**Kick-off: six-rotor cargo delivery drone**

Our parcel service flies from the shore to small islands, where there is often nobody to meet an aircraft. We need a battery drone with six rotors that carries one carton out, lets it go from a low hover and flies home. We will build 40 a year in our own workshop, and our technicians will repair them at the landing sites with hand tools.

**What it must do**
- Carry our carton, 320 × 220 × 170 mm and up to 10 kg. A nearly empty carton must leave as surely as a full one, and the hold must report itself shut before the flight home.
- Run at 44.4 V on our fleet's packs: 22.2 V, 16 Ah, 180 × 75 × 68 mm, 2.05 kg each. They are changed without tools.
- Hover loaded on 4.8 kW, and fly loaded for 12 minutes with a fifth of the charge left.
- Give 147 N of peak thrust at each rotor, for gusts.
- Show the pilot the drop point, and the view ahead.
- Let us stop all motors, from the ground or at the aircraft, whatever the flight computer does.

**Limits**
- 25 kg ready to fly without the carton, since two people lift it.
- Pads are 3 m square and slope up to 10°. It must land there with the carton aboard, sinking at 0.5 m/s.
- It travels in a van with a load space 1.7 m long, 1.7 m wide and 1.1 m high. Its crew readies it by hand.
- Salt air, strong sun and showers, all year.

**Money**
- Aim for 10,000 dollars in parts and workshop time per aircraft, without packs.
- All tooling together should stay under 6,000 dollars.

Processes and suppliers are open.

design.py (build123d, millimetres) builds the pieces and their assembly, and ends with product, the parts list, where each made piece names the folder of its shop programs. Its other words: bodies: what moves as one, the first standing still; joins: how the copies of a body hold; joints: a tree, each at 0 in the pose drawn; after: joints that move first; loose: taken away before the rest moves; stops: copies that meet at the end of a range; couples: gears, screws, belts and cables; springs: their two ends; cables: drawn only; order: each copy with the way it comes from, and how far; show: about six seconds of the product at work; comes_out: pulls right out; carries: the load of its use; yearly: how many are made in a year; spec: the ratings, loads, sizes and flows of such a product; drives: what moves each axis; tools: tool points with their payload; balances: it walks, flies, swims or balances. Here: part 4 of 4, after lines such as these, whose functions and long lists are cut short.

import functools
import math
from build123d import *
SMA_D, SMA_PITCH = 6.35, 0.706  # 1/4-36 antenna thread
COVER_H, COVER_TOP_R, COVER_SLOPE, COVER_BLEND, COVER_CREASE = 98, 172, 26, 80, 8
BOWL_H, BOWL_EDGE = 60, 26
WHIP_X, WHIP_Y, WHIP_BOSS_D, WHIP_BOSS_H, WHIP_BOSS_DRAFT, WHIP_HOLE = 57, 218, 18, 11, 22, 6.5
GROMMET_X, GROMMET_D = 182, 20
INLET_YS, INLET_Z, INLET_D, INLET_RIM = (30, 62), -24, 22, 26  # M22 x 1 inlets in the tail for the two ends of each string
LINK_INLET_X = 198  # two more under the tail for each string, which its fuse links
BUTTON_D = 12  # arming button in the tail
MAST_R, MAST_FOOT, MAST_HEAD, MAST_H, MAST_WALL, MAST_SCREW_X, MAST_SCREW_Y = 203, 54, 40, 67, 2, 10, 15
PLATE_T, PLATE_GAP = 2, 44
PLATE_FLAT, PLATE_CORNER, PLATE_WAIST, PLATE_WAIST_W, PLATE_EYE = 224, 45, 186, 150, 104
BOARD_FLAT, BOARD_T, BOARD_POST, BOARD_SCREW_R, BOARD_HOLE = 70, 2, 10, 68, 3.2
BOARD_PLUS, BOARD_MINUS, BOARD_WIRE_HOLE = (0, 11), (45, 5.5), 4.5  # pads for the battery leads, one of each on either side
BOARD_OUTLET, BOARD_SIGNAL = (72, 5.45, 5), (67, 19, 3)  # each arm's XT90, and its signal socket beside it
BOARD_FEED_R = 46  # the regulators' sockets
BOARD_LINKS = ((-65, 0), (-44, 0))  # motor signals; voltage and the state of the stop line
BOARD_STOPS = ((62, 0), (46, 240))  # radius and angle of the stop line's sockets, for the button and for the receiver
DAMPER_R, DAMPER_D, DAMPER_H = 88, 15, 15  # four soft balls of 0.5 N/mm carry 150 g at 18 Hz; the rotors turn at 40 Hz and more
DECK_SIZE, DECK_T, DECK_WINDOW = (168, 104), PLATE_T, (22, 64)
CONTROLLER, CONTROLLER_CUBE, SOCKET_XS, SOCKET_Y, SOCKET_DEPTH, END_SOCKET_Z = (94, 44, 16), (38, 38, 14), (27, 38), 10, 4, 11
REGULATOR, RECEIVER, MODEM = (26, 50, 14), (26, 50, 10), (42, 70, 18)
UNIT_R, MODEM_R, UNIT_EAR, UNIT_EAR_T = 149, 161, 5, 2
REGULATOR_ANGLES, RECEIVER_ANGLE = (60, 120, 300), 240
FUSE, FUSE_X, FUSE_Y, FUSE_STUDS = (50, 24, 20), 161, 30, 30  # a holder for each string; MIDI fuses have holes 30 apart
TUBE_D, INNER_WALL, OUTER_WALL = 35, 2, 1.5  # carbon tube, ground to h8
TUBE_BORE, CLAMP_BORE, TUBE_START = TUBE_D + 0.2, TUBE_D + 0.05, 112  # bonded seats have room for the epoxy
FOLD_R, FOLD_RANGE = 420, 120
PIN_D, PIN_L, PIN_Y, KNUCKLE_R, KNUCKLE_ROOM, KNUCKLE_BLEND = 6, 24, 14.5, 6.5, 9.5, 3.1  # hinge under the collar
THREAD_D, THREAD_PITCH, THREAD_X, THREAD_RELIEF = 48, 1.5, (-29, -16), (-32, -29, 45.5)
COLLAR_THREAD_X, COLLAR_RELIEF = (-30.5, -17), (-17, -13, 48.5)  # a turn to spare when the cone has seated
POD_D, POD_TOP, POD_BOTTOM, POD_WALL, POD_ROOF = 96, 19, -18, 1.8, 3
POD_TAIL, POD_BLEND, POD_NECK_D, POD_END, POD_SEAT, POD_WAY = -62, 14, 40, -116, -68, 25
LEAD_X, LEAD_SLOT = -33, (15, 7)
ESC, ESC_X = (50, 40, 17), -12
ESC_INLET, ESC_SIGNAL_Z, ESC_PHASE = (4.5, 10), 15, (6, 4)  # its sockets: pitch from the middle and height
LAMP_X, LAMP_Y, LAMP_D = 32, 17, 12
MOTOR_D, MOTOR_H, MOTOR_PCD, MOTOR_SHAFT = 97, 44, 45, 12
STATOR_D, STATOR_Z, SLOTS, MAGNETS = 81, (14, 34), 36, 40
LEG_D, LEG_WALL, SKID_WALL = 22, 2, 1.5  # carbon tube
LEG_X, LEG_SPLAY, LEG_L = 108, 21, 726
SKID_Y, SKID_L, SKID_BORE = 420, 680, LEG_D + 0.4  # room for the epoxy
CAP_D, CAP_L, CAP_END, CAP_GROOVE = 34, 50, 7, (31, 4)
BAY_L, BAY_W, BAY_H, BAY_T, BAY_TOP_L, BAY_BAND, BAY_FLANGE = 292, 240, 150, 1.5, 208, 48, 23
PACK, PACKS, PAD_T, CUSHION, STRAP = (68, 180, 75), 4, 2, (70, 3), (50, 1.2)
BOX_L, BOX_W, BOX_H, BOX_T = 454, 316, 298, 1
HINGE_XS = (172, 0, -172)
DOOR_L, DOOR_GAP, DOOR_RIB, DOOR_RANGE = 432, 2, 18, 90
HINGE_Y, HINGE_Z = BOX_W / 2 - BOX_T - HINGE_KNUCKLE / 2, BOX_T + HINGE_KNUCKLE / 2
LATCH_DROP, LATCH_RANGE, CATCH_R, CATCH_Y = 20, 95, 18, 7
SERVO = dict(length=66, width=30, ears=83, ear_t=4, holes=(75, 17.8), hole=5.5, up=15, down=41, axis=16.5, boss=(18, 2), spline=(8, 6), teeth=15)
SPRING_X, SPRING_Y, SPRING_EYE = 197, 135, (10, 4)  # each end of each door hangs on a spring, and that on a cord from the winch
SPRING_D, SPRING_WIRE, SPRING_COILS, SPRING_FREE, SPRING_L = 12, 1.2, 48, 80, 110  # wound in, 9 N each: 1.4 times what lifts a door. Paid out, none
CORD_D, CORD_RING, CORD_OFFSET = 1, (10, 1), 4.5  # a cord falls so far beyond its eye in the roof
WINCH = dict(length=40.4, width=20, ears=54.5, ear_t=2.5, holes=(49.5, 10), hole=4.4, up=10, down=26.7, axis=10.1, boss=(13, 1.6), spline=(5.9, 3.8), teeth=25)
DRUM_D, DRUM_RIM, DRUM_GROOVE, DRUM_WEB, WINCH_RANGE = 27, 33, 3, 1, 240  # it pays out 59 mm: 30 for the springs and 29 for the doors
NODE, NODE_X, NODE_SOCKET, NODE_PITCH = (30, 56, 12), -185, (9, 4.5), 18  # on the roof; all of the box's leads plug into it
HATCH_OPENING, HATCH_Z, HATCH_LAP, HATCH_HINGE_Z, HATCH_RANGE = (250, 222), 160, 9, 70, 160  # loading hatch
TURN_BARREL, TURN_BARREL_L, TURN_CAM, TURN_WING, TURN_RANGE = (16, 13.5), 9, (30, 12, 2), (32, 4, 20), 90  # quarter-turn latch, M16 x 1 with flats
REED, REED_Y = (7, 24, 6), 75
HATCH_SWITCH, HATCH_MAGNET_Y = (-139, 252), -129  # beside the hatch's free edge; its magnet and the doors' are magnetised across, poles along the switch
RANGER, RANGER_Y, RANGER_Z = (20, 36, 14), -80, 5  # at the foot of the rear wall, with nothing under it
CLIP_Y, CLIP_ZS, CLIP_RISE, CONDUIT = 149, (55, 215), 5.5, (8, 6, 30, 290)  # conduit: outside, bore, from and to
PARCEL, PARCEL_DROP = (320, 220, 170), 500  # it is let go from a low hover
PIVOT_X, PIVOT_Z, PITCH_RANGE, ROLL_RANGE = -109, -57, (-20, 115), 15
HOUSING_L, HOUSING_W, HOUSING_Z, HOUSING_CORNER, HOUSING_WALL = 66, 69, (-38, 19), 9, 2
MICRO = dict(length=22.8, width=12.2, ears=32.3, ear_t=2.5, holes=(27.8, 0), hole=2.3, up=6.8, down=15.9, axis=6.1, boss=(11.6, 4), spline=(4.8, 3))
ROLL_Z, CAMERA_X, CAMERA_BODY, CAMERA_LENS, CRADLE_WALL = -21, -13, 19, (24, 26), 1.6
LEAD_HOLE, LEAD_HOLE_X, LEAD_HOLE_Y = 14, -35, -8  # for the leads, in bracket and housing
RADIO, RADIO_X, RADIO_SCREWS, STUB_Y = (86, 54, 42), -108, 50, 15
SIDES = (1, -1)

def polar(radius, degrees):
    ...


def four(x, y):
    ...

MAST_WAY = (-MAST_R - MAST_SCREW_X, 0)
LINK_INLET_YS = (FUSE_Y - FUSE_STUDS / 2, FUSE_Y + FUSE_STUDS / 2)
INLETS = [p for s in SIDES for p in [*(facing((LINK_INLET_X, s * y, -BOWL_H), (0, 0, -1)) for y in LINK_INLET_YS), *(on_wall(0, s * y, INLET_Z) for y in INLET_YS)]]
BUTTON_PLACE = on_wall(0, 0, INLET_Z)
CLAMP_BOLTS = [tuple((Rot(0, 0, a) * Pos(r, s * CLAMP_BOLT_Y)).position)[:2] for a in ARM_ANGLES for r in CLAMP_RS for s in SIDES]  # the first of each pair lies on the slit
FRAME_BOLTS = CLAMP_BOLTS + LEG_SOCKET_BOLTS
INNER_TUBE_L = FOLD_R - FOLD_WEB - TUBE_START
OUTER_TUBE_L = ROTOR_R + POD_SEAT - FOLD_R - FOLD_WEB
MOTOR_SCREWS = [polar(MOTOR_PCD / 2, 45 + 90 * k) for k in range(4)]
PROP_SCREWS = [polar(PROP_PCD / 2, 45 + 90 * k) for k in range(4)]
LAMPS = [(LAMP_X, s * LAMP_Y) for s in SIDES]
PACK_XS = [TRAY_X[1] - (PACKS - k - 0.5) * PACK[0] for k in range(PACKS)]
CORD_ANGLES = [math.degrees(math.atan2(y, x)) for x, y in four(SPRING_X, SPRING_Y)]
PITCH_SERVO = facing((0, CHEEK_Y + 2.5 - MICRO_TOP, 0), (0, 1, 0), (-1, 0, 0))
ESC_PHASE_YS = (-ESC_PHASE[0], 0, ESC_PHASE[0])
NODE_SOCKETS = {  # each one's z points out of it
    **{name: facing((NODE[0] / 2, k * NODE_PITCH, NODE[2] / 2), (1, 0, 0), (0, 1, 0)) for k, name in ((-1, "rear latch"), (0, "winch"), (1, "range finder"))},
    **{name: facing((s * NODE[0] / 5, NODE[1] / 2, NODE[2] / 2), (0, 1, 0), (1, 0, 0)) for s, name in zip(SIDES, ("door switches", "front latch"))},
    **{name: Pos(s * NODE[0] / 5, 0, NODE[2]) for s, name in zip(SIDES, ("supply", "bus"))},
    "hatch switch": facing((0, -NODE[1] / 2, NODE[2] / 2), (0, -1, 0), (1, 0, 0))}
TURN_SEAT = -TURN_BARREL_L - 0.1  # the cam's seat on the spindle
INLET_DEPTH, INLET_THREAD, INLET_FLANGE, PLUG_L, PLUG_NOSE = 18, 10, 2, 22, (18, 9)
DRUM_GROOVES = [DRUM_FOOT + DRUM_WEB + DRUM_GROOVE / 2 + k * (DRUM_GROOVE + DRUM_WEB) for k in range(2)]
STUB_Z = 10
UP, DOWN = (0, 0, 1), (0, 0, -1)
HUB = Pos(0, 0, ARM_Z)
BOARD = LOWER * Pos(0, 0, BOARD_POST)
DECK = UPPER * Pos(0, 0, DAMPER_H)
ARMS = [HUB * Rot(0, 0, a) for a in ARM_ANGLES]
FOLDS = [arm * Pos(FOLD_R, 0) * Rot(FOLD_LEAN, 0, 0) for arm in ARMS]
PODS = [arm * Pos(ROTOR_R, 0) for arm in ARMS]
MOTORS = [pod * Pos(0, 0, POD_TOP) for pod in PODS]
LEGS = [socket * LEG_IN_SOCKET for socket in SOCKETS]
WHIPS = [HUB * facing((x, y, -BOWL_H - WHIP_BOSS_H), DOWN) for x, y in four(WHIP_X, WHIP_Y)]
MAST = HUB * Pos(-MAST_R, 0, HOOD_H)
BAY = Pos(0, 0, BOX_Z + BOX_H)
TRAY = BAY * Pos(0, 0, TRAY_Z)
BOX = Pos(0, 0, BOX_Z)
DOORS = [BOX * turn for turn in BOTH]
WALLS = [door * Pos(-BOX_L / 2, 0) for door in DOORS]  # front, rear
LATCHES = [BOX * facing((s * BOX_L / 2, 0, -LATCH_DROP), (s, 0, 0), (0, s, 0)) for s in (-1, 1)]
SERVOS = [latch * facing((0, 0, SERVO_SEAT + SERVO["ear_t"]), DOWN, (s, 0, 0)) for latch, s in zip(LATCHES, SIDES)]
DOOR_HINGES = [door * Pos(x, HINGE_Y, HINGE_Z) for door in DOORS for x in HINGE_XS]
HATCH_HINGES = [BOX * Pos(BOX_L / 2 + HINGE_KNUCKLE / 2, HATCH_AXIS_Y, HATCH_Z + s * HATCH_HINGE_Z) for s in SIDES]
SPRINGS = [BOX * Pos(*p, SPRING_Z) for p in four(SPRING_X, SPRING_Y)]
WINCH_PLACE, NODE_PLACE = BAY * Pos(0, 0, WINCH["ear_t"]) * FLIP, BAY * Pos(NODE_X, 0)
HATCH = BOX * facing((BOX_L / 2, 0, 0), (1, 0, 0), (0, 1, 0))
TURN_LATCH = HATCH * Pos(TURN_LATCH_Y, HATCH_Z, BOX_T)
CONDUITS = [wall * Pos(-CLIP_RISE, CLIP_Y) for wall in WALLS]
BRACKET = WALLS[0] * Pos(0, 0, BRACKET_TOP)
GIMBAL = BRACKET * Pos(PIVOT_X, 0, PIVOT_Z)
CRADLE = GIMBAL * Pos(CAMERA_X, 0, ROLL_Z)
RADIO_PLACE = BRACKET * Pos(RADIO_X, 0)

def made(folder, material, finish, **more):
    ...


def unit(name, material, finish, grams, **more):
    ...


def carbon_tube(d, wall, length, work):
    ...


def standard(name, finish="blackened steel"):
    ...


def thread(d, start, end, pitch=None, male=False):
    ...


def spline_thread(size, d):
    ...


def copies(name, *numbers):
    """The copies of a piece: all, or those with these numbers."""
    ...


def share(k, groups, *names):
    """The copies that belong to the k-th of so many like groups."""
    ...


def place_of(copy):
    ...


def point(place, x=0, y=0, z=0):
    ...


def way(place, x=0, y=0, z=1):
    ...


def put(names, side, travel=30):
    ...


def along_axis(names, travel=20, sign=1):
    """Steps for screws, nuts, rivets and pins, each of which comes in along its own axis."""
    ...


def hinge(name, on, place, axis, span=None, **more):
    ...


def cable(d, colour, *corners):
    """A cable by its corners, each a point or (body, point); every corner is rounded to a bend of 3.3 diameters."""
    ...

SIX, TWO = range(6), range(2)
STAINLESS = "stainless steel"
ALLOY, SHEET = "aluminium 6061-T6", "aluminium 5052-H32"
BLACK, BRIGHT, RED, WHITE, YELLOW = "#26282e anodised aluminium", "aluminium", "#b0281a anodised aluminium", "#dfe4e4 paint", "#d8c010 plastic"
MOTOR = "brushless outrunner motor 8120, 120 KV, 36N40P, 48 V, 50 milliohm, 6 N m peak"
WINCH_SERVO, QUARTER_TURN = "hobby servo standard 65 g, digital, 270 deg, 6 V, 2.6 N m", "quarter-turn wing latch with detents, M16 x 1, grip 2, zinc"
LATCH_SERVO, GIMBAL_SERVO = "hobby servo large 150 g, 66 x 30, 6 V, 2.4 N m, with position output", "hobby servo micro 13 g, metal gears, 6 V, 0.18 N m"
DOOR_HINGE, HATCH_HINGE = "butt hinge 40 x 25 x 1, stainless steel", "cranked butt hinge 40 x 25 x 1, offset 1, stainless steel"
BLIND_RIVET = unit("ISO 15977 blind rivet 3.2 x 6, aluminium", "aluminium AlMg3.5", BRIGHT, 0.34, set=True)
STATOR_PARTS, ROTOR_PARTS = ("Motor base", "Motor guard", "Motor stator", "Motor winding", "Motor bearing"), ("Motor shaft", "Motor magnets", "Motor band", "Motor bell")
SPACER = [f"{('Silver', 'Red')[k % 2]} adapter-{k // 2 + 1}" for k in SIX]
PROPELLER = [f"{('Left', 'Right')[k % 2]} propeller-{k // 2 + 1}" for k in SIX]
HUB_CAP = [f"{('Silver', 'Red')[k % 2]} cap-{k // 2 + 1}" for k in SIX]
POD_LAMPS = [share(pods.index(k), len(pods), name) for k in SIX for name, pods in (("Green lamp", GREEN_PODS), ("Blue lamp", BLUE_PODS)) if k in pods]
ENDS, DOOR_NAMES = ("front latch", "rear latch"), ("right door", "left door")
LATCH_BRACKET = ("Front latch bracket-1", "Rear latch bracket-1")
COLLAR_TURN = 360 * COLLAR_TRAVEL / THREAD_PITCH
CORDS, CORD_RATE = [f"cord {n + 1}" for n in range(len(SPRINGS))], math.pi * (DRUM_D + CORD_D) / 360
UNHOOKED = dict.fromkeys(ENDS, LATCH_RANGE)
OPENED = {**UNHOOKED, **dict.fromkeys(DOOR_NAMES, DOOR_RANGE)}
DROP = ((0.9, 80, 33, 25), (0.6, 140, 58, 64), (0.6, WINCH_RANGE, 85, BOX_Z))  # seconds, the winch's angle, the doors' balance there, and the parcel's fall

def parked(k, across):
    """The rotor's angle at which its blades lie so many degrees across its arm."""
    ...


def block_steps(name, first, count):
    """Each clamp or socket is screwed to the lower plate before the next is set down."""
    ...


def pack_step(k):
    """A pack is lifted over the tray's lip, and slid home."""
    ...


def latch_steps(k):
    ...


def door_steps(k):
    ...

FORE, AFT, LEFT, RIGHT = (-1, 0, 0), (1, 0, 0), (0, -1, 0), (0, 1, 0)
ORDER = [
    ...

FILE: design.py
    {"group": "camera", "steps": [
        {"put": ["Camera bracket-1"]}, put("Video radio-1", UP), put(copies("Radio screw"), DOWN, 80), put(copies("Stub antenna"), FORE),
        {"put": ["@camera head"], "path": [[0, -3, 0], [0, 0, -80]]}, put("Spline screw-1", RIGHT), put("Pivot sleeve-1", LEFT), put("Pivot screw-1", LEFT)]},
    *[latch_steps(k) for k in TWO],
    *[door_steps(k) for k in TWO],
    {"group": "front wall", "steps": [
        {"put": ["Front wall-1"]}, put(copies("Latch nut", 1, 2), AFT), put("Sill-1", AFT), put(["@camera"], FORE), put(copies("Bracket screw"), AFT),
        put(["Blanking plug-1", *copies("Cable clip", 1, 2)], FORE), put(["Door seal-1", *copies("Door switch")], DOWN)]},
    {"group": "rear wall", "steps": [
        {"put": ["Rear wall-1"]}, put(copies("Latch nut", 3, 4), FORE), put("Sill-2", FORE), put(["Range finder-1", "Hatch switch-1", *copies("Cable clip", 3, 4)], AFT), put("Door seal-2", DOWN)]},
    {"group": "hatch", "steps": [
        {"put": ["Hatch-1"]}, put(copies("Hatch hinge fixed leaf") + copies("Hatch hinge moving leaf"), AFT), put(copies("Hatch rivet"), AFT), put("Hatch magnet-1", AFT),
        put(["Hatch latch barrel-1", "Hatch latch wing-1"], AFT), put("Hatch latch nut-1", FORE), put("Hatch latch cam-1", FORE), put("Cam screw-1", FORE)]},
    {"group": "box", "steps": [
        {"put": ["Box roof-1"]}, put(["Winch servo case-1", "Winch servo output-1"], UP), put([*copies("Winch screw"), "Payload node-1"], UP), put(copies("Winch nut"), DOWN),
        put("Winch drum-1", DOWN), put("Drum screw-1", DOWN), put(copies("Hanger plate") + copies("Roof eye") + copies("Box side"), DOWN), put(copies("Roof eye nut"), UP),
        *along_axis(copies("Roof rivet")), put("@front wall", FORE, 50), put("@rear wall", AFT, 50), *along_axis(copies("Wall rivet")), put(copies("Conduit"), UP, BOX_H)]},

    {"put": ["Lower plate-1"]},
    put(copies("Bay post"), DOWN), put(copies("Post screw", 1, 2, 3, 4) + copies("Board post"), UP), put(copies("Board screw", 1, 2, 3, 4), DOWN),
    *block_steps("Root clamp", 0, 2), *block_steps("Leg socket", len(CLAMP_BOLTS), 4), put("@upper deck", UP), put(copies("Frame bolt")[len(FRAME_BOLTS):], UP),
    *[step for k in SIX for step in (put(f"@arm {k + 1}", way(ARMS[k], 1, 0, 0), 150), put(share(k, 6, "Clocking screw", "Clamp screw"), UP, 40))],
    put("Power board-1", UP, 70), put(copies("Board screw", 5, 6, 7, 8), UP, 70), put("@controller", UP),
    put("@lower shell", DOWN, 90), put("@bay", DOWN), put(copies("Post screw", 5, 6, 7, 8), DOWN), put("@box", DOWN, 40), put(copies("Hanger screw"), DOWN, BOX_H),
    put(copies("Cord ring"), DOWN, BOX_H), put(copies("Door spring"), DOWN, 100), *[put(f"@{door}", DOWN, 40) for door in DOOR_NAMES], *along_axis(copies("Hinge rivet")[:-4]),
    put("@front latch", FORE, 40), put("@rear latch", AFT, 40), *along_axis(copies("Latch screw"), 70),
    *[step for n, leg in enumerate(LEGS, 1) for step in (put(f"@leg {n}", way(leg, z=-1), 110), put(f"Leg bolt-{n}", way(leg), 40))],
    *along_axis(copies("Tee"), 50, -1), put(copies("Skid"), AFT, 520), *along_axis(copies("Tee bolt")), *along_axis(copies("Tee nut")),
    put(copies("Front skid cap"), FORE, 60), put(copies("Rear skid cap"), AFT, 60),
    {"put": ["Parcel-1"], "path": [[0, 0, HATCH_Z - HATCH_OPENING[1] / 2 + 5], [BOX_L, 0, 0]]},
    {"put": ["@hatch"], "path": [[0, TURN_CAM[0] / 2, 0], [30, 0, 0]]}, put(copies("Hinge rivet")[-4:], AFT),
    *[pack_step(k) for k in range(PACKS)], {"put": copies("Battery strap"), "in_place": "wound"}, *along_axis(copies("Battery plug")),
    put(copies("Lap strip"), UP, 60), put("@cover", UP, 110), *along_axis(copies("Cover screw")),
    put(SPACER, UP), put(PROPELLER, UP), put(HUB_CAP, UP), put(copies("Propeller screw"), UP, 50),
]

UNIT_FACE, UNIT_Z = UNIT_R - REGULATOR[0] / 2, PLATE_GAP / 2 + PLATE_T + 7
OVERHEAD = 68  # signal leads cross the controller at this height above the arms
PACK_LEAD_X, PACK_RUN_Y, PACK_LEAD_ZS, MAIN_Z = 8, 110.5, (36, 45, 54, 63), 12
FOLD_SLEEVE, PHASE_LOOP = 11.5, (30, 9.5)  # the sleeve's diameter; where the phase leads turn in the pod
ROOF_RUN = 2  # leads lie so high on the roof, under the bay's ends


def side(angle):
    return HUB * Rot(0, 0, angle)


def to_controller(x, s, rise=0):
    """The last corners of a lead that comes down into one of the controller's sockets."""
    return point(HUB, x, s * SOCKET_Y, OVERHEAD + rise), point(DECK, x, s * SOCKET_Y, DECK_T + CONTROLLER[2] - SOCKET_DEPTH)


def to_regulator(angle, t, rise):
    return [point(side(angle), UNIT_FACE - r, t, z) for r, z in ((18, OVERHEAD + rise), (18, UNIT_Z), (0, UNIT_Z))]


def from_node(name, reach):
    return point(NODE_PLACE * NODE_SOCKETS[name], z=-SOCKET_DEPTH), point(NODE_PLACE * NODE_SOCKETS[name], z=reach)


def through_grommet(a, b, rise=0):
    """From under the nose up past both plates, in one quarter of the grommet."""
    return [point(HUB, -r - 3.2 * a, 3.2 * b, z) for r, z in ((GROMMET_X, -BOWL_H - 40), (GROMMET_X, -BOWL_H + 14), (PLATE_WAIST + 14, -PLATE_GAP / 2 - 6), (PLATE_WAIST + 14, OVERHEAD + rise))]


def arm_cables(k):
    """The three leads of an arm plug in at both ends; their small ends pass the fold's ways, where they share a braided sleeve."""
    arm, pod, outer = ARMS[k], PODS[k], f"fold {k + 1}"
    (edge, pole, pole_z), (socket_r, socket_y, socket_z) = BOARD_OUTLET, BOARD_SIGNAL
    top, inner_end, outer_end = BOARD_POST + BOARD_T - PLATE_GAP / 2, ESC_X - ESC[0] / 2, ESC_X + ESC[0] / 2

    def in_pod(*corners):
        return [(outer, point(pod, *corner)) for corner in corners]

    def down_the_arm(y, z, swing, end_y, end_z):
        """It snakes through the inner tube, which stores the 30 mm that the fold draws out."""
        slack = [point(arm, TUBE_START + 26 + 33 * n, y, z + swing * (-1) ** n * (0 < n < 7)) for n in range(8)]
        return [*slack, (outer, point(arm, FOLD_R + 40, y, z)), *in_pod(*[(x, end_y, POD_BOTTOM + end_z) for x in (POD_END, inner_end + SOCKET_DEPTH)])]

    def phase_lead(y):
        """Its loop lets the pod's cover down by 35 mm, which bares the plugs."""
        (x, high), low, slot_y = PHASE_LOOP, POD_BOTTOM + ESC_PHASE[1], y * 2 / 3
        return cable(3.5, "black", *in_pod((LEAD_X, slot_y, POD_TOP + STATOR_Z[0] - 3), (LEAD_X, slot_y, high), (x, y, high), (x, y, low), (outer_end - SOCKET_DEPTH, y, low)))

    return [
        *[cable(4.5, colour, point(arm, edge, s * pole, top + pole_z), point(arm, TUBE_START - 6, s * pole, top + pole_z), *down_the_arm(s * 2.6, -1.5, 13, s * ESC_INLET[0], ESC_INLET[1]))
          for s, colour in zip(SIDES, ("black", "red"))],
        cable(2.5, "white", point(arm, socket_r, socket_y, top + socket_z), point(arm, socket_r + 20, socket_y, top + socket_z), point(arm, TUBE_START - 6, 0, 2), *down_the_arm(0, 3, 12, 0, ESC_SIGNAL_Z)),
        cable(FOLD_SLEEVE, "grey", point(arm, FOLD_R - 45), (outer, point(arm, FOLD_R + 40))),
        *[phase_lead(y) for y in ESC_PHASE_YS],
        *[cable(2, "black", *in_pod((outer_end, y, POD_BOTTOM + 5), (x - LAMP_D / 2 - 2, y, POD_BOTTOM + 5))) for x, y in LAMPS],
    ]


def battery_cables(k):
    """A string: each of its packs has a lead to the fuse's inlets under the tail, and one to an inlet in the tail, and so to the board."""
    s, inlets, leads = SIDES[k], [HUB * inlet for inlet in INLETS[4 * k:4 * k + 4]], []
    for n, (inlet, colour, z) in enumerate(zip(inlets, ("red", "black", "black", "red"), PACK_LEAD_ZS)):
        x, loop = PACK_XS[2 * k + n % 2] + (PACK_LEAD_X if colour == "red" else -PACK_LEAD_X), point(inlet, z=PLUG_L + 22)
        out = [point(TRAY, x, s * PACK[1] / 2, z), point(TRAY, x, s * PACK_RUN_Y, z), point(TRAY, LINK_INLET_X, s * PACK_RUN_Y, z), point(TRAY, *loop[:2], z)]
        leads.append(cable(6, colour, *out, *[loop] * (n > 1), point(inlet, z=PLUG_L)))
    for inlet, y in zip(inlets, LINK_INLET_YS):
        leads.append(cable(6, "yellow", point(inlet, z=-INLET_DEPTH), *[point(HUB, x, s * y, UNIT_Z + 4) for x in (LINK_INLET_X, FUSE_X + FUSE[1] / 2)]))
    for inlet, inlet_y, colour, (x, y) in zip(inlets[2:], INLET_YS, ("black", "red"), (BOARD_MINUS, BOARD_PLUS)):
        over = [(PLATE_WAIST - 8, inlet_y), (PLATE_WAIST - 46 - inlet_y / 2, y + 3 * (x == 0)), (x, y)]
        leads.append(cable(6, colour, *[point(inlet, z=-INLET_DEPTH - z) for z in (0, 16)], *[point(HUB, u, s * v, MAIN_Z) for u, v in over], point(BOARD, x, s * y, BOARD_T)))
    return leads


def unit_lead(d, angle, t, socket, rise=0, face=UNIT_FACE):
    return cable(d, "black", point(side(angle), face, t, UNIT_Z), point(side(angle), face - 16, t, UNIT_Z), point(side(angle), face - 36, t, OVERHEAD + rise), *to_controller(*socket, rise))


def board_lead(d, colour, radius, angle, plug):
    """From a socket on the board to the unit at that angle."""
    return cable(d, colour, point(BOARD * Rot(0, 0, angle), radius, 0, BOARD_T + plug), point(side(angle), radius, 0, UNIT_Z), point(side(angle), UNIT_FACE, 0, UNIT_Z))


def aerial_lead(n, angle, t, face):
    """From a whip, under the lower plate, and up through the windows to its radio."""
    (x, y), low = four(WHIP_X, WHIP_Y)[n], -38 - 3 * n
    return cable(2, "black", point(WHIPS[n], z=-7), point(HUB, x, y, low), point(HUB, x / 2, y / 2, low), point(side(angle), face - 14, t, low), point(side(angle), face - 14, t, UNIT_Z - 2), point(side(angle), face, t, UNIT_Z - 2))


def down_the_edge(k, x):
    """Down the conduit on an end wall."""
    return [point(CONDUITS[k], x, 0, z) for z in (BOX_H + 8, CONDUIT[2] - 16)]


def along_roof(name, end):
    """From the node, aft under the bay's front end."""
    socket, mouth = from_node(name, 5)
    return [socket, mouth, *[point(BAY, x, socket[1], ROOF_RUN) for x in (-BAY_L / 2 - 6, end)]]


def to_servo(k):
    end = SERVOS[k] * Pos(SERVO["axis"] - SERVO["length"], 0, 8 - SERVO["down"])
    return point(end, -14), point(end)


def door_cord(n):
    """Braided line, knotted to the drum: round it, through an eye under the roof, and down to the ring on a spring."""
    (x, y), radius, ring = four(SPRING_X, SPRING_Y)[n], (DRUM_D + CORD_D) / 2, place_of(f"Cord ring-{n + 1}")
    leaves = CORD_ANGLES[n] + math.degrees(math.acos(radius / math.hypot(x, y)))
    eye, groove = -BOX_T - 1 - SPRING_EYE[0] / 2, WINCH["ear_t"] - DRUM_GROOVES[n // 2] + SIDES[n % 2] * CORD_D * 0.6
    wound = [("door winch", point(BAY, *polar(radius + CORD_D / 2, leaves + a), groove)) for a in range(WINCH_RANGE + 75, 0, -30)]
    return cable(CORD_D, "white", *wound, point(BAY, *polar(radius + CORD_D / 2, leaves - 15), groove), point(BAY, x, y, eye), (CORDS[n], point(ring, z=CORD_RING[0])))


def camera_lead(y, *inside):
    return cable(3, "black", point(RADIO_PLACE, RADIO[0] / 2, y, 12), point(BRACKET, LEAD_HOLE_X, y, 12), point(BRACKET, LEAD_HOLE_X, y, -22),
                 *[("camera pitch", point(GIMBAL, 0, y + LEAD_HOLE_Y, z)) for z in (HOUSING_Z[1] + 16, HOUSING_Z[1] - 8)], *inside)


MODEM_FACE, LINK_Z = MODEM_R - MODEM[0] / 2, PLATE_GAP / 2 + PLATE_T + DAMPER_H + DECK_T + END_SOCKET_Z
NEAR, FAR = SOCKET_XS
WINCH_END, RANGER_PLACE = WINCH["axis"] - WINCH["length"], place_of("Range finder-1")
CABLES = [
    *[lead for k in SIX for lead in arm_cables(k)],
    *[lead for k in TWO for lead in battery_cables(k)],
    *[cable(3, "grey", point(BOARD, x, y, BOARD_T + 5), point(HUB, x, y, UNIT_Z), *[point(HUB, -DECK_SIZE[0] / 2 - 14, s * SOCKET_Y, z) for z in (UNIT_Z, LINK_Z)],
            point(HUB, SOCKET_DEPTH - CONTROLLER[0] / 2, s * SOCKET_Y, LINK_Z)) for (x, y), s in zip(BOARD_LINKS, SIDES)],
    *[board_lead(3.5, "red", BOARD_FEED_R, a, 9) for a in REGULATOR_ANGLES],
    board_lead(2, "orange", *BOARD_STOPS[1], 5),
    cable(2, "orange", *[point(HUB * BUTTON_PLACE, z=z) for z in (-20, -32)], *[point(HUB, x, 0, MAIN_Z - 8) for x in (PLATE_WAIST, BOARD_STOPS[0][0])], point(BOARD, BOARD_STOPS[0][0], 0, BOARD_T + 5)),
    unit_lead(3, REGULATOR_ANGLES[0], 14, (NEAR, 1)), unit_lead(2.5, RECEIVER_ANGLE, 7, (FAR, -1)), unit_lead(3, 180, 20, (-FAR, -1), -4, MODEM_FACE),
    aerial_lead(0, 180, -24, MODEM_FACE), aerial_lead(2, 180, 28, MODEM_FACE), aerial_lead(1, RECEIVER_ANGLE, -15, UNIT_FACE), aerial_lead(3, RECEIVER_ANGLE, 15, UNIT_FACE),
    # The leads of the cover's two antennas lie in loops, so that it lifts 170 mm before they are unplugged
    cable(2.5, "black", point(HUB, z=COVER_H - 9), *[point(HUB, *p, OVERHEAD + 10) for p in ((0, 0), (110, -40), (110, 50))], *to_controller(FAR, 1, 10)),
    cable(3, "black", point(MAST, -MAST_SCREW_X, 0, MAST_H), *[point(HUB, *p, OVERHEAD + 8) for p in (MAST_WAY, (-150, 75), (-60, 75))], *to_controller(-NEAR, 1, 8)),
    # Four leads go down to the box, and are unplugged there
    cable(3, "black", *from_node("bus", 30), *through_grommet(1, 1), *to_controller(-FAR, 1)),
    cable(3, "red", *from_node("supply", 30), *through_grommet(-1, -1, -14), *to_regulator(REGULATOR_ANGLES[2], -14, -14)),
    cable(3, "black", *[point(RADIO_PLACE, RADIO[0] / 2 + x, -12, 28) for x in (0, 45)], *through_grommet(1, -1, 4), *to_controller(-NEAR, -1, 4)),
    cable(3, "red", *[point(RADIO_PLACE, RADIO[0] / 2 + x, 20, 22) for x in (0, 60)], point(BAY, -GROMMET_X + 3.2, 20, 60), *through_grommet(-1, 1, -14), *to_regulator(REGULATOR_ANGLES[1], 14, -14)),
    cable(3, "black", *from_node("front latch", 20), *down_the_edge(0, -1.3), point(CONDUITS[0], -8, -50, 4), *to_servo(0)),
    cable(1.5, "black", *from_node("door switches", 20), *down_the_edge(0, 1.6), *[point(WALLS[0], x, REED_Y + REED[1] / 2 + y, -1) for x, y in ((-4, 40), (5, 15), (5, 0))]),
    cable(1.5, "black", *[point(WALLS[0], REED[0], s * (REED_Y - REED[1] / 2), HINGE_Z - 2) for s in SIDES]),
    cable(3, "black", *along_roof("rear latch", BAY_L / 2 + 20), *down_the_edge(1, 1.3), *[point(CONDUITS[1], 1.3, -y, z) for y, z in ((22, CONDUIT[2] - 16), (42, 28), (CLIP_Y + 64, 28))], *to_servo(1)),
    cable(2.5, "black", *along_roof("range finder", BAY_L / 2 + 40), *down_the_edge(1, -1.6), *[point(RANGER_PLACE, 0, -RANGER[1] / 2 - y, RANGER[2] / 2) for y in (12, 0)]),
    cable(1.5, "black", *from_node("hatch switch", 8), *[point(BAY, x, -NODE[1] / 2 - 8, ROOF_RUN) for x in (-BAY_L / 2 - 6, BAY_L / 2 + 6)],
          *[point(HATCH, HATCH_SWITCH[0], z, REED[2] / 2) for z in (BOX_H + ROOF_RUN, HATCH_SWITCH[1] + REED[1] / 2)]),
    cable(3, "black", *along_roof("winch", WINCH_END - 45), *[point(BAY, WINCH_END - x, 0, WINCH["down"] - 2) for x in (15, 0)]),
    *[door_cord(n) for n in range(len(CORDS))],
    camera_lead(0, ("camera roll", point(CRADLE, 0, -4, 20)), ("camera roll", point(CRADLE, 0, -4, CAMERA_BODY / 2))),
    camera_lead(3.2, ("camera pitch", point(GIMBAL, 5, 0, 0)), ("camera pitch", point(GIMBAL * PITCH_SERVO, -5, 0, -MICRO["down"]))),
    camera_lead(-3.2, ("camera pitch", point(GIMBAL, 22, -3, -2)), ("camera pitch", point(GIMBAL, 22, -3, ROLL_Z + MICRO["width"] / 2))),
]


def flying(*moves):
    ends = [sum(seconds for seconds, _ in moves[:n + 1]) for n in range(len(moves))]
    return [{"move": {**{f"rotor {k + 1}": round(600 * end) * SIDES[k % 2] for k in SIX}, **move}, "seconds": seconds, "steady": True} for (seconds, move), end in zip(moves, ends)]


product = {
    "name": "Six-rotor parcel drone",
    "yearly": 40,
    "balances": True,
    "pieces": {
        "Lower plate": made("lower_plate", ALLOY, BLACK),
        "Upper plate": made("upper_plate", ALLOY, BLACK),
        "Root clamp": made("root_clamp", ALLOY, BLACK),
        "Leg socket": made("leg_socket", ALLOY, BLACK),
        "Bay post": made("bay_post", ALLOY, BRIGHT),
        "Power board": made("power_board", "FR4", "green"),
        "Controller deck": made("controller_deck", SHEET, BRIGHT),
        "Cover": made("cover", "ASA", YELLOW),
        "Vent hood": made("vent_hood", "PA12", YELLOW),
        "Lower shell": made("lower_shell", "ASA", YELLOW),
        "Lap strip": made("lap_strip", "PA12", YELLOW),
        "Service panel": made("service_panel", "PA12", YELLOW),
        "Mast": made("mast", "PA12", "#e6e6d8 plastic"),
        "Arm ring": made("arm_ring", ALLOY, RED),
        "Fold fork": made("fold_fork", ALLOY, BLACK, threads=[thread(THREAD_D, (THREAD_X[0], 0, 0), (THREAD_X[1], 0, 0), THREAD_PITCH, True)]),
        "Fold tongue": made("fold_tongue", ALLOY, BLACK),
        "Fold collar": made("fold_collar", ALLOY, BLACK, threads=[thread(THREAD_D, (COLLAR_THREAD_X[0], 0, 0), (COLLAR_THREAD_X[1], 0, 0), THREAD_PITCH)]),
        "Pod": made("pod", ALLOY, BLACK),
        "Pod cover": made("pod_cover", SHEET, BLACK),
        "Silver adapter": made("hub_adapter", ALLOY, BRIGHT),
        "Red adapter": made("hub_adapter", ALLOY, RED),
        "Silver cap": made("hub_cap", SHEET, BRIGHT),
        "Red cap": made("hub_cap", SHEET, RED),
        "Leg plug": made("leg_plug", ALLOY, BRIGHT),
        "Tee": made("tee", "PA12", "black plastic"),
        "Front skid cap": made("skid_cap", "rubber EPDM", "black rubber"),
        "Rear skid cap": made("skid_cap", "rubber EPDM", "#d06a14 rubber"),
        "Bay side": made("bay_side", SHEET, "#26282e paint"),
        "Bay end": made("bay_end", SHEET, "#26282e paint"),
        "Battery tray": made("battery_tray", SHEET, "#55585e paint"),
        "Bay brace": made("bay_brace", SHEET, "#26282e paint"),
        "Tray pad": made("tray_pad", "ABS", "black plastic"),
        "Pack cushion": made("pack_cushion", "foam", "black foam"),
        "Pack guide": made("pack_guide", "PA12", "black plastic"),
        "Box roof": made("box_roof", SHEET, WHITE),
        "Box side": made("box_side", SHEET, WHITE),
        "Front wall": made("front_wall", SHEET, WHITE),
        "Rear wall": made("rear_wall", SHEET, WHITE),
        "Sill": made("sill", "PA12", "#e6e6d8 plastic"),
        "Door": made("door", SHEET, WHITE),
        "Hatch": made("hatch", SHEET, WHITE),
        "Door seal": made("door_seal", "foam", "black foam"),
        "Door horn": made("door_horn", ALLOY, "#70767a anodised aluminium"),
        "Hanger plate": made("hanger_plate", SHEET, BRIGHT),
        "Door spring": made("door_spring", "stainless steel 304", STAINLESS),
        "Front latch bracket": made("front_latch_bracket", ALLOY, BRIGHT),
        "Rear latch bracket": made("rear_latch_bracket", ALLOY, BRIGHT),
        "Hook shaft": made("hook_shaft", "stainless steel 303", STAINLESS),
        "Latch hook": made("latch_hook", "stainless steel 304", STAINLESS),
        "Camera bracket": made("camera_bracket", "PA12", "#e6e6d8 plastic"),
        "Camera housing": made("camera_housing", "PA12", "black plastic"),
        "Camera lid": made("camera_lid", "PA12", "black plastic"),
        "Camera cradle": made("camera_cradle", "PA12", "black plastic"),

        "Inner tube": carbon_tube(TUBE_D, INNER_WALL, INNER_TUBE_L, "cut and drilled"),
        "Outer tube": carbon_tube(TUBE_D, OUTER_WALL, OUTER_TUBE_L, "cut and drilled"),
        "Leg": carbon_tube(LEG_D, LEG_WALL, LEG_L, "cut"),
        "Skid": carbon_tube(LEG_D, SKID_WALL, SKID_L - 2 * CAP_END, "cut"),
        "Motor base": unit(MOTOR, "aluminium", BLACK, 75, threads=[thread(4, (*p, 0), (*p, 8)) for p in MOTOR_SCREWS]),
        "Motor guard": unit(MOTOR, "aluminium", BRIGHT, 18),
        "Motor stator": unit(MOTOR, "electrical steel", "dark grey steel", 170),
        "Motor winding": unit(MOTOR, "copper", "copper", 110),
        "Motor bearing": unit(MOTOR, "bearing steel", STAINLESS, 11),
        "Motor shaft": unit(MOTOR, "steel", STAINLESS, 25),
        "Motor magnets": unit(MOTOR, "neodymium", "nickel", 65),
        "Motor band": unit(MOTOR, "steel", "#15161c paint", 55),
        "Motor bell": unit(MOTOR, "aluminium", "#85878c paint", 50, threads=[thread(4, (*p, MOTOR_H), (*p, MOTOR_H - 7.4)) for p in PROP_SCREWS]),
        "Left propeller": unit("carbon propeller 30 x 11 inch, anticlockwise", "carbon fibre", "black plastic", 100),
        "Right propeller": unit("carbon propeller 30 x 11 inch, clockwise", "carbon fibre", "black plastic", 100),
        "Speed controller": unit("brushless speed controller 80 A, 14S, potted, with sockets, current telemetry and lamp outputs", "aluminium", "#30343c paint", 70),
        "Green lamp": unit("sealed LED navigation lamp 12 V 1 W, green", "PC", "#30e070 plastic", 4),
        "Blue lamp": unit("sealed LED navigation lamp 12 V 1 W, blue", "PC", "#3060f0 plastic", 4),
        "Battery pack": unit("smart LiPo battery pack 22.2 V 16 Ah, 6S, 15 C, with protection board and thermistor", "lithium polymer", "#20242c plastic", 2050),
        "Battery strap": unit("hook-and-loop battery strap 50 mm", "fabric", "black fabric", 25, flexible=True),
        "Battery inlet": unit("round single-pole panel connector 200 A, 8 mm anti-spark contact, coded, with screw terminal", "PA6", "black plastic", 16,
                              threads=[thread(INLET_D, (0, 0, 0), (0, 0, -INLET_THREAD), 1, True), thread(PLUG_NOSE[0], (0, 0, INLET_FLANGE), (0, 0, -PLUG_NOSE[1]), 1)]),
        "Inlet nut": unit("slotted ring nut M22 x 1", "PA6", "black plastic", 0.8, threads=[thread(INLET_D, (0, 0, 0), (0, 0, 5), 1)]),
        "Fuse holder": unit("covered holder with a bolt-down MIDI fuse 200 A 58 V", "PA6", "black plastic", 30),
        "Battery plug": unit("round single-pole cable plug 200 A, 8 mm anti-spark contact, coded, with M18 x 1 locking sleeve", "PA6", "black plastic", 16,
                             threads=[thread(PLUG_NOSE[0], (0, 0, INLET_FLANGE), (0, 0, 0.5 - PLUG_NOSE[1]), 1, True)]),
        "Flight controller": unit("flight controller 5 V 3 W, triple inertial unit and barometer, on its carrier", "aluminium", "#e07818 paint", 75),
        "Avionics regulator": unit("step-down regulator module 60 V to 5.2 V 6 A", "aluminium", BRIGHT, 30),
        "Camera regulator": unit("step-down regulator module 60 V to 12 V 5 A", "aluminium", BRIGHT, 30),
        "Servo regulator": unit("step-down regulator module 60 V to 6 V 10 A", "aluminium", BRIGHT, 35),
        "Receiver": unit("command and telemetry receiver 900 MHz with a switched output that either of two paired transmitters sets, 5 V 1 W", "ABS", "black plastic", 20),
        "Modem": unit("LTE modem 5 V 3 W", "aluminium", "#30343c paint", 70),
        "Position antenna": unit("RTK satellite receiver with helical antenna, 5 V 0.5 W, M12 stud", "PC", "black plastic", 40, threads=[thread(BUTTON_D, (0, 0, 0), (0, 0, -9), 1, True)]),
        "Compass": unit("satellite receiver and compass module 5 V 0.3 W", "ABS", "black plastic", 28),
        "Long whip": unit("whip antenna 900 MHz with SMA bulkhead", "TPU", "black plastic", 28, threads=[thread(SMA_D, (0, 0, 0), (0, 0, -7), SMA_PITCH, True)]),
        "Short whip": unit("whip antenna LTE with SMA bulkhead", "TPU", "white plastic", 16, threads=[thread(SMA_D, (0, 0, 0), (0, 0, -7), SMA_PITCH, True)]),
        "Antenna nut": unit("SMA bulkhead nut 1/4-36", "brass", "brass", 0.5, threads=[thread(SMA_D, (0, 0, 0), (0, 0, 2), SMA_PITCH)]),
        "Arming button": unit("sealed panel push button 12 mm, latching, 2 A", STAINLESS, STAINLESS, 8, threads=[thread(BUTTON_D, (0, 0, 0), (0, 0, -14), 1, True)]),
        "Panel nut": unit("panel nut M12 x 1", "brass", "nickel", 2, threads=[thread(BUTTON_D, (0, 0, 0), (0, 0, 3), 1)]),
        "Video radio": unit("video radio and gimbal driver 12 V 8 W", "aluminium", "#2a2c34 paint", 120, threads=[thread(3, (s * RADIO_SCREWS / 2, 0, 0), (s * RADIO_SCREWS / 2, 0, 7)) for s in SIDES]
                            + [thread(SMA_D, (-RADIO[0] / 2, s * STUB_Y, STUB_Z), (-RADIO[0] / 2 - 7, s * STUB_Y, STUB_Z), SMA_PITCH, True) for s in SIDES]),
        "Stub antenna": unit("elbow stub antenna 2.4 GHz, SMA", "brass and TPU", "black plastic", 9, threads=[thread(SMA_D, (0, 0, 0), (0, 0, 7), SMA_PITCH)]),

        "Camera": unit("HD camera module 19 x 19, 12 V 2 W, with lens hood", "aluminium", "#101014 paint", 18),
        "Range finder": unit("lidar range finder 12 m, 5 V 0.6 W, sealed", "ABS", "black plastic", 11),
        **dict.fromkeys(("Door switch", "Hatch switch"), unit("sealed reed switch 0.5 A", "ABS", "white plastic", 2)),
        "Latch servo gear case": unit(LATCH_SERVO, "pa6, glass-filled", "black plastic", 60),
        "Latch servo motor case": unit(LATCH_SERVO, "aluminium", RED, 80),
        "Latch servo end cap": unit(LATCH_SERVO, "pa6, glass-filled", "#6c6e74 plastic", 8),
        "Latch servo output": unit(LATCH_SERVO, "steel", STAINLESS, 2.4, threads=[spline_thread(SERVO, 4)]),
        "Winch servo case": unit(WINCH_SERVO, "pa6, glass-filled", "black plastic", 64),
        "Winch servo output": unit(WINCH_SERVO, "steel", STAINLESS, 1, threads=[spline_thread(WINCH, 3)]),
        "Winch drum": unit("servo winch drum 27 mm, two grooves, 25 teeth", "aluminium", BRIGHT, 9),
        "Cord ring": unit("split ring 10 x 1, stainless", STAINLESS, STAINLESS, 0.18),
        "Payload node": unit("sealed CAN node 6 V with three servo outputs, two servo position inputs, a serial port and two switch inputs", "ABS", "black plastic", 20),
        "Gimbal servo case": unit(GIMBAL_SERVO, "pa6, glass-filled", "black plastic", 12.5),
        "Gimbal servo output": unit(GIMBAL_SERVO, "brass", "brass", 0.5, threads=[spline_thread(MICRO, 2)]),
        "Door hinge fixed leaf": unit(DOOR_HINGE, STAINLESS, STAINLESS, 6.3),
        "Door hinge moving leaf": unit(DOOR_HINGE, STAINLESS, STAINLESS, 4.5),
        "Hatch hinge fixed leaf": unit(HATCH_HINGE, STAINLESS, STAINLESS, 6.3),
        "Hatch hinge moving leaf": unit(HATCH_HINGE, STAINLESS, STAINLESS, 4.5),
        "Damper": unit("hollow silicone damping ball 15 x 15 for 40 g, 0.5 N/mm, for 2 mm plates", "silicone", "#3060f0 rubber", 1.5),
        "Board post": unit("hexagon standoff M3 x 10, female-female, nickel-plated brass", "brass", "nickel", 1.7, threads=[thread(3, (0, 0, 0), (0, 0, BOARD_POST))]),
        "Grommet": unit("rubber grommet for a 20 mm hole, 20 x 15, 2 mm panel", "rubber", "black rubber", 2),
        "Cable clip": unit("self-adhesive cable clip for 8 mm", "PA6", "white plastic", 0.8),
        "Conduit": unit("split conduit 8 x 6, 260 long", "PP", "black plastic", 5),
        "Fold bush": unit("tolerance ring 6 x 8 x 6 for friction hinges, slips at 1.2 N m, greased", "spring steel", "blackened steel", 1),
        "Blanking plug": unit("rubber blanking plug for a 12 mm hole, 1 mm panel", "rubber", "black rubber", 1),
        "Latch bush": unit("flanged plain bush 10 x 12 x 7, flange 18, plastic", "filled pa6 with solid lubricant", "dark grey plastic", 0.6),
        "Pivot sleeve": unit("spacer sleeve 5 x 3.2 x 8", "brass", "nickel", 0.8),
        **dict.fromkeys(("Door eye", "Roof eye"), unit("eye bolt M4 x 8, stainless", STAINLESS, STAINLESS, 2.5, threads=[thread(4, (0, 0, 0), (0, 0, -8), male=True)])),
        "Hatch latch barrel": unit(QUARTER_TURN, "zinc", "black paint", 9, threads=[thread(TURN_BARREL[0], (0, 0, 0), (0, 0, -TURN_BARREL_L), 1, True)]),
        "Hatch latch nut": unit(QUARTER_TURN, "zinc", "zinc steel", 2, threads=[thread(TURN_BARREL[0], (0, 0, 0), (0, 0, 3), 1)]),
        "Hatch latch wing": unit(QUARTER_TURN, "zinc", "black paint", 20, threads=[thread(4, (0, 0, TURN_SEAT - TURN_CAM[2]), (0, 0, TURN_SEAT - TURN_CAM[2] + 9))]),
        "Hatch latch cam": unit(QUARTER_TURN, "steel", "zinc steel", 7),
        "Parcel": unit("parcel carton 320 x 220 x 170", "card", "#b58a55 paint", 250, prop=True),  # the carton alone: its load stands under carries
        **dict.fromkeys(("Bay rivet", "Brace rivet", "Roof rivet", "Wall rivet", "Hinge rivet", "Door rivet", "Hatch rivet"), BLIND_RIVET),
        "Fold O-ring": standard("ORING 45x1.5", "black rubber"),
        "Fold pin": unit("ISO 8734 dowel pin 6 m6 x 24, hardened stainless steel C1", "hardened stainless steel 420", STAINLESS, 5.3),
        "Horn pin": standard("ISO2338 5x32", STAINLESS),
        **dict.fromkeys(("Door magnet", "Hatch magnet"), standard("MAGNET 6x3", "nickel")),
        "Clinch nut": standard("CLINCH M5", STAINLESS),
        "Latch nut": standard("CLINCH M4", STAINLESS),
        **dict.fromkeys(("Plate nut", "Deck nut"), standard("CLINCH M3", STAINLESS)),
        **{name: standard(size, STAINLESS) for name, size in {
            "Frame bolt": "ISO7380 M4x10", "Clamp screw": "ISO4762 M4x25", "Clocking screw": "ISO7380 M4x8", "Post screw": "ISO7380 M5x12", "Board screw": "ISO7380 M3x6",
            "Unit screw": "ISO7380 M3x6", "Cover screw": "TAPPING 2.9x9.5", "Mast screw": "TAPPING 2.9x9.5",
            "Fork screw": "ISO4026 M4x6", "Tongue screw": "ISO4026 M4x5", "Pinch screw": "ISO4762 M4x14", "Pod screw": "ISO7380 M4x6", "Pod cover screw": "ISO7380 M3x8",
            "Motor screw": "ISO4762 M4x10", "Propeller screw": "ISO7380 M4x40", "Leg bolt": "ISO4762 M5x16", "Tee bolt": "ISO4762 M4x20", "Tee nut": "ISO10511 M4",
            "Hanger screw": "ISO4762 M5x8", "Horn screw": "ISO7380 M3x8", "Door eye nut": "ISO10511 M4", "Roof eye nut": "ISO10511 M4", "Latch screw": "ISO7380 M4x10",
            "Drum screw": "ISO7380 M3x6", "Winch screw": "ISO7380 M4x10", "Winch nut": "ISO10511 M4", "Cam screw": "ISO7380 M4x8",
            "Hook washer": "ISO7089 M4", "Hook screw": "ISO7380 M4x20", "Servo screw": "ISO4762 M5x12", "Bracket screw": "TAPPING 3.5x13", "Radio screw": "ISO7380 M3x8",
            "Lid screw": "TAPPING 2.2x9.5", "Gimbal servo screw": "TAPPING 2.2x6.5", "Spline screw": "ISO4762 M2x5", "Pivot screw": "TAPPING 2.9x16"}.items()},
    },
    "bodies": {
        "frame": ["Lower plate-1"],
        **{f"fold {k + 1}": [*POD_LAMPS[k], *share(k, 6, "Fold tongue", "Fold bush", "Tongue screw", "Outer tube", "Pod", "Pinch screw", "Pod screw", "Pod cover", "Pod cover screw", "Speed controller", "Motor screw", *STATOR_PARTS)] for k in SIX},
        **{f"collar {k + 1}": share(k, 6, "Fold collar") for k in SIX},
        **{f"rotor {k + 1}": [SPACER[k], PROPELLER[k], HUB_CAP[k], *share(k, 6, "Propeller screw", *ROTOR_PARTS)] for k in SIX},
        **{DOOR_NAMES[k]: share(k, 2, "Door", "Door hinge moving leaf", "Door rivet", "Door horn", "Horn screw", "Horn pin", "Door eye", "Door eye nut", "Door magnet") for k in TWO},
        **{ENDS[k]: share(k, 2, "Hook shaft", "Latch hook", "Hook washer", "Hook screw", "Latch servo output") for k in TWO},
        "door winch": ["Winch servo output-1", "Winch drum-1", "Drum screw-1"],
        **{cord: [ring] for cord, ring in zip(CORDS, copies("Cord ring"))},
        "hatch": ["Hatch-1", "Hatch magnet-1", "Hatch latch barrel-1", "Hatch latch nut-1", *copies("Hatch hinge moving leaf"), *copies("Hatch rivet")],
        "hatch latch": ["Hatch latch wing-1", "Hatch latch cam-1", "Cam screw-1"],
        "camera pitch": ["Camera housing-1", "Camera lid-1", "Pivot sleeve-1", "Pivot screw-1", *copies("Lid screw"), *copies("Gimbal servo case"), *copies("Gimbal servo screw")],
        "camera roll": ["Camera cradle-1", "Camera-1", "Gimbal servo output-2", "Spline screw-2"],
        "parcel": ["Parcel-1"],
    },
    "joins": [
        *[[f"{a}-{k + 1}", f"{b}-{k + 1}", how] for k in SIX for a, b, how in (
            ("Inner tube", "Fold fork", "glue"), ("Outer tube", "Fold tongue", "glue"), ("Arm ring", "Inner tube", "glue"), ("Fold pin", "Fold fork", "press"),
            ("Pod", "Outer tube", "clamp"), ("Speed controller", "Pod cover", "glue"))],
        *[[bush, f"Fold tongue-{k + 1}", "press"] for k in SIX for bush in share(k, 6, "Fold bush")],
        *[[clamp, f"Inner tube-{k + 1}", "clamp"] for k in SIX for clamp in share(k, 6, "Root clamp")],
        *[[lamp, f"Pod cover-{k + 1}", "glue"] for k in SIX for lamp in POD_LAMPS[k]],
        *[[plug, leg, "glue"] for plug, leg in zip(copies("Leg plug"), copies("Leg"))],
        *[[strip, "Lower shell-1", "glue"] for strip in [*copies("Lap strip"), "Service panel-1"]],
        *[[tee, *to] for n, tee in enumerate(copies("Tee")) for to in ((f"Leg-{n + 1}", "clamp"), (f"Skid-{n // 2 + 1}", "glue"))],
        *[[f"{end} skid cap-{n}", f"Skid-{n}", "press"] for end in ("Front", "Rear") for n in (1, 2)],
        *[[part, "Box roof-1", "glue"] for part in [*copies("Hanger plate"), "Payload node-1"]],
        # A clinch nut locks as the sheet flows into the groove of its shank
        *[[nut, sheet, "press"] for k in TWO for name, sheet in (("Clinch nut", f"Bay side-{k + 1}"), ("Latch nut", ("Front wall-1", "Rear wall-1")[k])) for nut in share(k, 2, name)],
        *[[nut, sheet, "press"] for name, sheet in (("Plate nut", "Upper plate-1"), ("Deck nut", "Controller deck-1")) for nut in copies(name)],
        *[[pin, horn, "press"] for pin, horn in zip(copies("Horn pin"), copies("Door horn"))],
        *[[bush, bracket, "press"] for bush, bracket in zip(copies("Latch bush"), LATCH_BRACKET)],
        *[[magnet, door, "glue"] for magnet, door in zip(copies("Door magnet"), copies("Door"))],
        *[[part, "Front wall-1", "glue"] for part in ["Sill-1", "Door seal-1", *copies("Door switch"), *copies("Cable clip", 1, 2)]],
        *[[part, "Rear wall-1", "glue"] for part in ["Sill-2", "Door seal-2", "Range finder-1", "Hatch switch-1", *copies("Cable clip", 3, 4)]],
        # The strap closes by hook and loop round the last pack and the tray, and so squeezes the other packs between them
        *[["Battery strap-1", part, "tie"] for part in (f"Battery pack-{PACKS}", "Battery tray-1")],
        *[[pack, "Tray pad-1", "rests"] for pack in copies("Battery pack")[:-1]],
        *[[clip, f"Conduit-{n // 2 + 1}", "clamp"] for n, clip in enumerate(copies("Cable clip"))],
        *[[part, "Battery tray-1", "glue"] for part in ["Tray pad-1", "Pack cushion-1", *copies("Pack guide")]],
        *[[hood, "Cover-1", "glue"] for hood in copies("Vent hood")],
        ["Hatch magnet-1", "Hatch-1", "glue"],
        ["Compass-1", "Mast-1", "glue"], ["Camera-1", "Camera cradle-1", "glue"], ["Gimbal servo case-2", "Camera housing-1", "glue"],
    ],
    "joints": [
        *[hinge(f"fold {k + 1}", "frame", FOLDS[k] * Pos(0, PIN_Y), way(FOLDS[k]), (0, FOLD_RANGE), holds_by=[f"Fold bush-{2 * k + 1}", f"Fold pin-{k + 1}"],
                after={f"collar {k + 1}": COLLAR_TURN, **parked(k, 0), **parked((k + 1) % 6, 90)}) for k in SIX],
        # A collar leaves its thread after nine turns, and is slid back along the arm from there
        *[{"name": f"collar {k + 1}", "type": "screw", "on": "frame", "moves": f"collar {k + 1}", "at": point(FOLDS[k]), "axis": way(FOLDS[k], 1, 0, 0),
           "pitch": THREAD_PITCH, "range": [0, COLLAR_TURN], "comes_out": True} for k in SIX],
        *[hinge(f"rotor {k + 1}", f"fold {k + 1}", MOTORS[k], UP) for k in SIX],
        *[hinge(ENDS[k], "frame", LATCHES[k], way(LATCHES[k]), (0, LATCH_RANGE)) for k in TWO],
        *[hinge(DOOR_NAMES[k], "frame", DOOR_HINGES[len(HINGE_XS) * k], way(DOORS[k], 1, 0, 0), (0, DOOR_RANGE), after=UNHOOKED) for k in TWO],
        # As the winch pays out, the unhooked doors sink by their own weight, with any parcel or none; as it winds in, it lifts them to the hooks
        hinge("door winch", "frame", WINCH_PLACE, DOWN, (0, WINCH_RANGE), after=OPENED),
        *[{"name": cord, "type": "cord", "on": "frame", "moves": cord, "at": point(BAY, *p, -BOX_T - SPRING_EYE[0]), "axis": list(DOWN), "range": [0, round(CORD_RATE * WINCH_RANGE, 2)]}
          for cord, p in zip(CORDS, four(SPRING_X, SPRING_Y))],
        hinge("hatch", "frame", HATCH_HINGES[0], UP, (0, HATCH_RANGE), holds_by="hand", after={"hatch latch": TURN_RANGE}),
        hinge("hatch latch", "hatch", TURN_LATCH, AFT, (0, TURN_RANGE), holds_by=["Hatch latch wing-1", "Hatch latch barrel-1"]),
        hinge("camera pitch", "frame", GIMBAL, RIGHT, PITCH_RANGE),
        hinge("camera roll", "camera pitch", CRADLE, AFT, (-ROLL_RANGE, ROLL_RANGE)),
        # The parcel is not guided: it slides off the sinking doors and falls freely
        {"name": "parcel", "type": "slide", "on": "frame", "moves": "parcel", "at": point(BOX), "axis": list(DOWN), "range": [0, PARCEL_DROP], "loose": True, "after": OPENED},
    ],
    "couples": [{"follows": cord, "drive": "door winch", "ratio": round(CORD_RATE, 4), "drum": "Winch drum-1"} for cord in CORDS],
    "stops": [
        *[{"joint": f"fold {k + 1}", "at": end, "between": [f"Fold tongue-{k + 1}", f"Fold fork-{k + 1}"]} for k in SIX for end in (0, FOLD_RANGE)],
        *[{"joint": DOOR_NAMES[k], "at": end, "between": [f"Door-{k + 1}", other]} for k in TWO for end, other in ((0, "Door seal-1"), (DOOR_RANGE, f"Box side-{k + 1}"))],
        {"joint": "hatch", "at": 0, "between": ["Hatch-1", "Rear wall-1"]},
    ],
    "springs": [{"copy": f"Door spring-{n + 1}", "from": [DOOR_NAMES[n // 2], point(place)], "to": [CORDS[n], point(place, z=SPRING_L)]} for n, place in enumerate(SPRINGS)],
    "drives": [
        *[{"joint": f"rotor {k + 1}", "by": [f"Motor stator-{k + 1}", f"Motor magnets-{k + 1}"], "rated": 2.5, "peak": 6, "speed": 27000} for k in SIX],
        *[{"joint": ENDS[k], "by": [f"Latch servo gear case-{k + 1}", f"Latch servo output-{k + 1}"], "rated": 0.8, "peak": 2.4, "speed": 300} for k in TWO],
        {"joint": "door winch", "by": ["Winch servo case-1", "Winch servo output-1"], "rated": 0.85, "peak": 2.6, "speed": 300},
        *[{"joint": joint, "by": [f"Gimbal servo case-{n}", f"Gimbal servo output-{n}"], "rated": 0.06, "peak": 0.18, "speed": 90} for n, joint in ((1, "camera pitch"), (2, "camera roll"))],
    ],
    "tools": [{"on": "Box roof-1", "at": point(BOX, z=PARCEL[2] / 2), "payload_kg": 10}],
    "carries": [{"on": copies("Door"), "newtons": 98}],
    # Main rail: 44.4 V from two strings of two packs, 108 A in loaded hover and 400 A for 10 s at full thrust. Each pack has two locking
    #   200 A plugs. A 200 A fuse links the two packs of a string, whose ends run in 8 AWG silicone wire to the power board (28 K in those 10 s).
    #   Taking out the plugs isolates the aircraft; the flight controller lands it when the voltage runs low.
    # Rotors: an 80 A fuse and an XT90 on the board, and a 12 AWG pair to each 80 A speed controller; three phase leads to its motor and a lead
    #   to each lamp. 147 N asks 4500 rpm and 5.2 N m: 37.5 V of back-EMF and 65 A. A signal lead brings the command from the flight controller,
    #   by way of the board, and takes back the current. The motors have no brakes or encoders.
    # Stop: the arming button and the receiver's switched output each short all six motor signals on the board, whatever the flight controller
    #   does, and the speed controllers cut their motors. The pilot's transmitter and the crew's hand-held stop can each set that output. The button is let out with the radio's stop still set, and flight is armed from afar.
    # 5.2 V, 6 A from the avionics regulator: flight controller, and through its sockets, one each, receiver, modem, RTK antenna and compass.
    # 6 V, 10 A from the servo regulator to the payload node: both latch servos and the winch servo, 3 A each stalled, and the range finder.
    #   The node reads the door switches, which lie in series, the hatch switch, the latch servos' angles and the range finder, and has one bus lead to the flight controller.
    # 12 V, 5 A from the camera regulator: video radio, which feeds the camera and drives the two gimbal servos.
    # Each regulator has a 3 A fuse on the board. The board gives the flight controller the voltage and the state of the stop line.
    "cables": CABLES,
    "order": ORDER,
    "show": flying(
        (1.2, {"camera pitch": 100}), (1.2, {"camera pitch": 0, "camera roll": ROLL_RANGE}), (0.9, {"camera roll": 0, **UNHOOKED}),
        *[(seconds, {"door winch": winch, **dict.fromkeys(DOOR_NAMES, door), "parcel": fall}) for seconds, winch, door, fall in DROP]),
    "spec": {"grams": 25000, "volts": 44.4, "watts": 4800,
             "loads": [{"on": "Motor base-1", "newtons": 147, "way": list(UP), "at": point(MOTORS[0])}]},  # a rotor's peak thrust
}
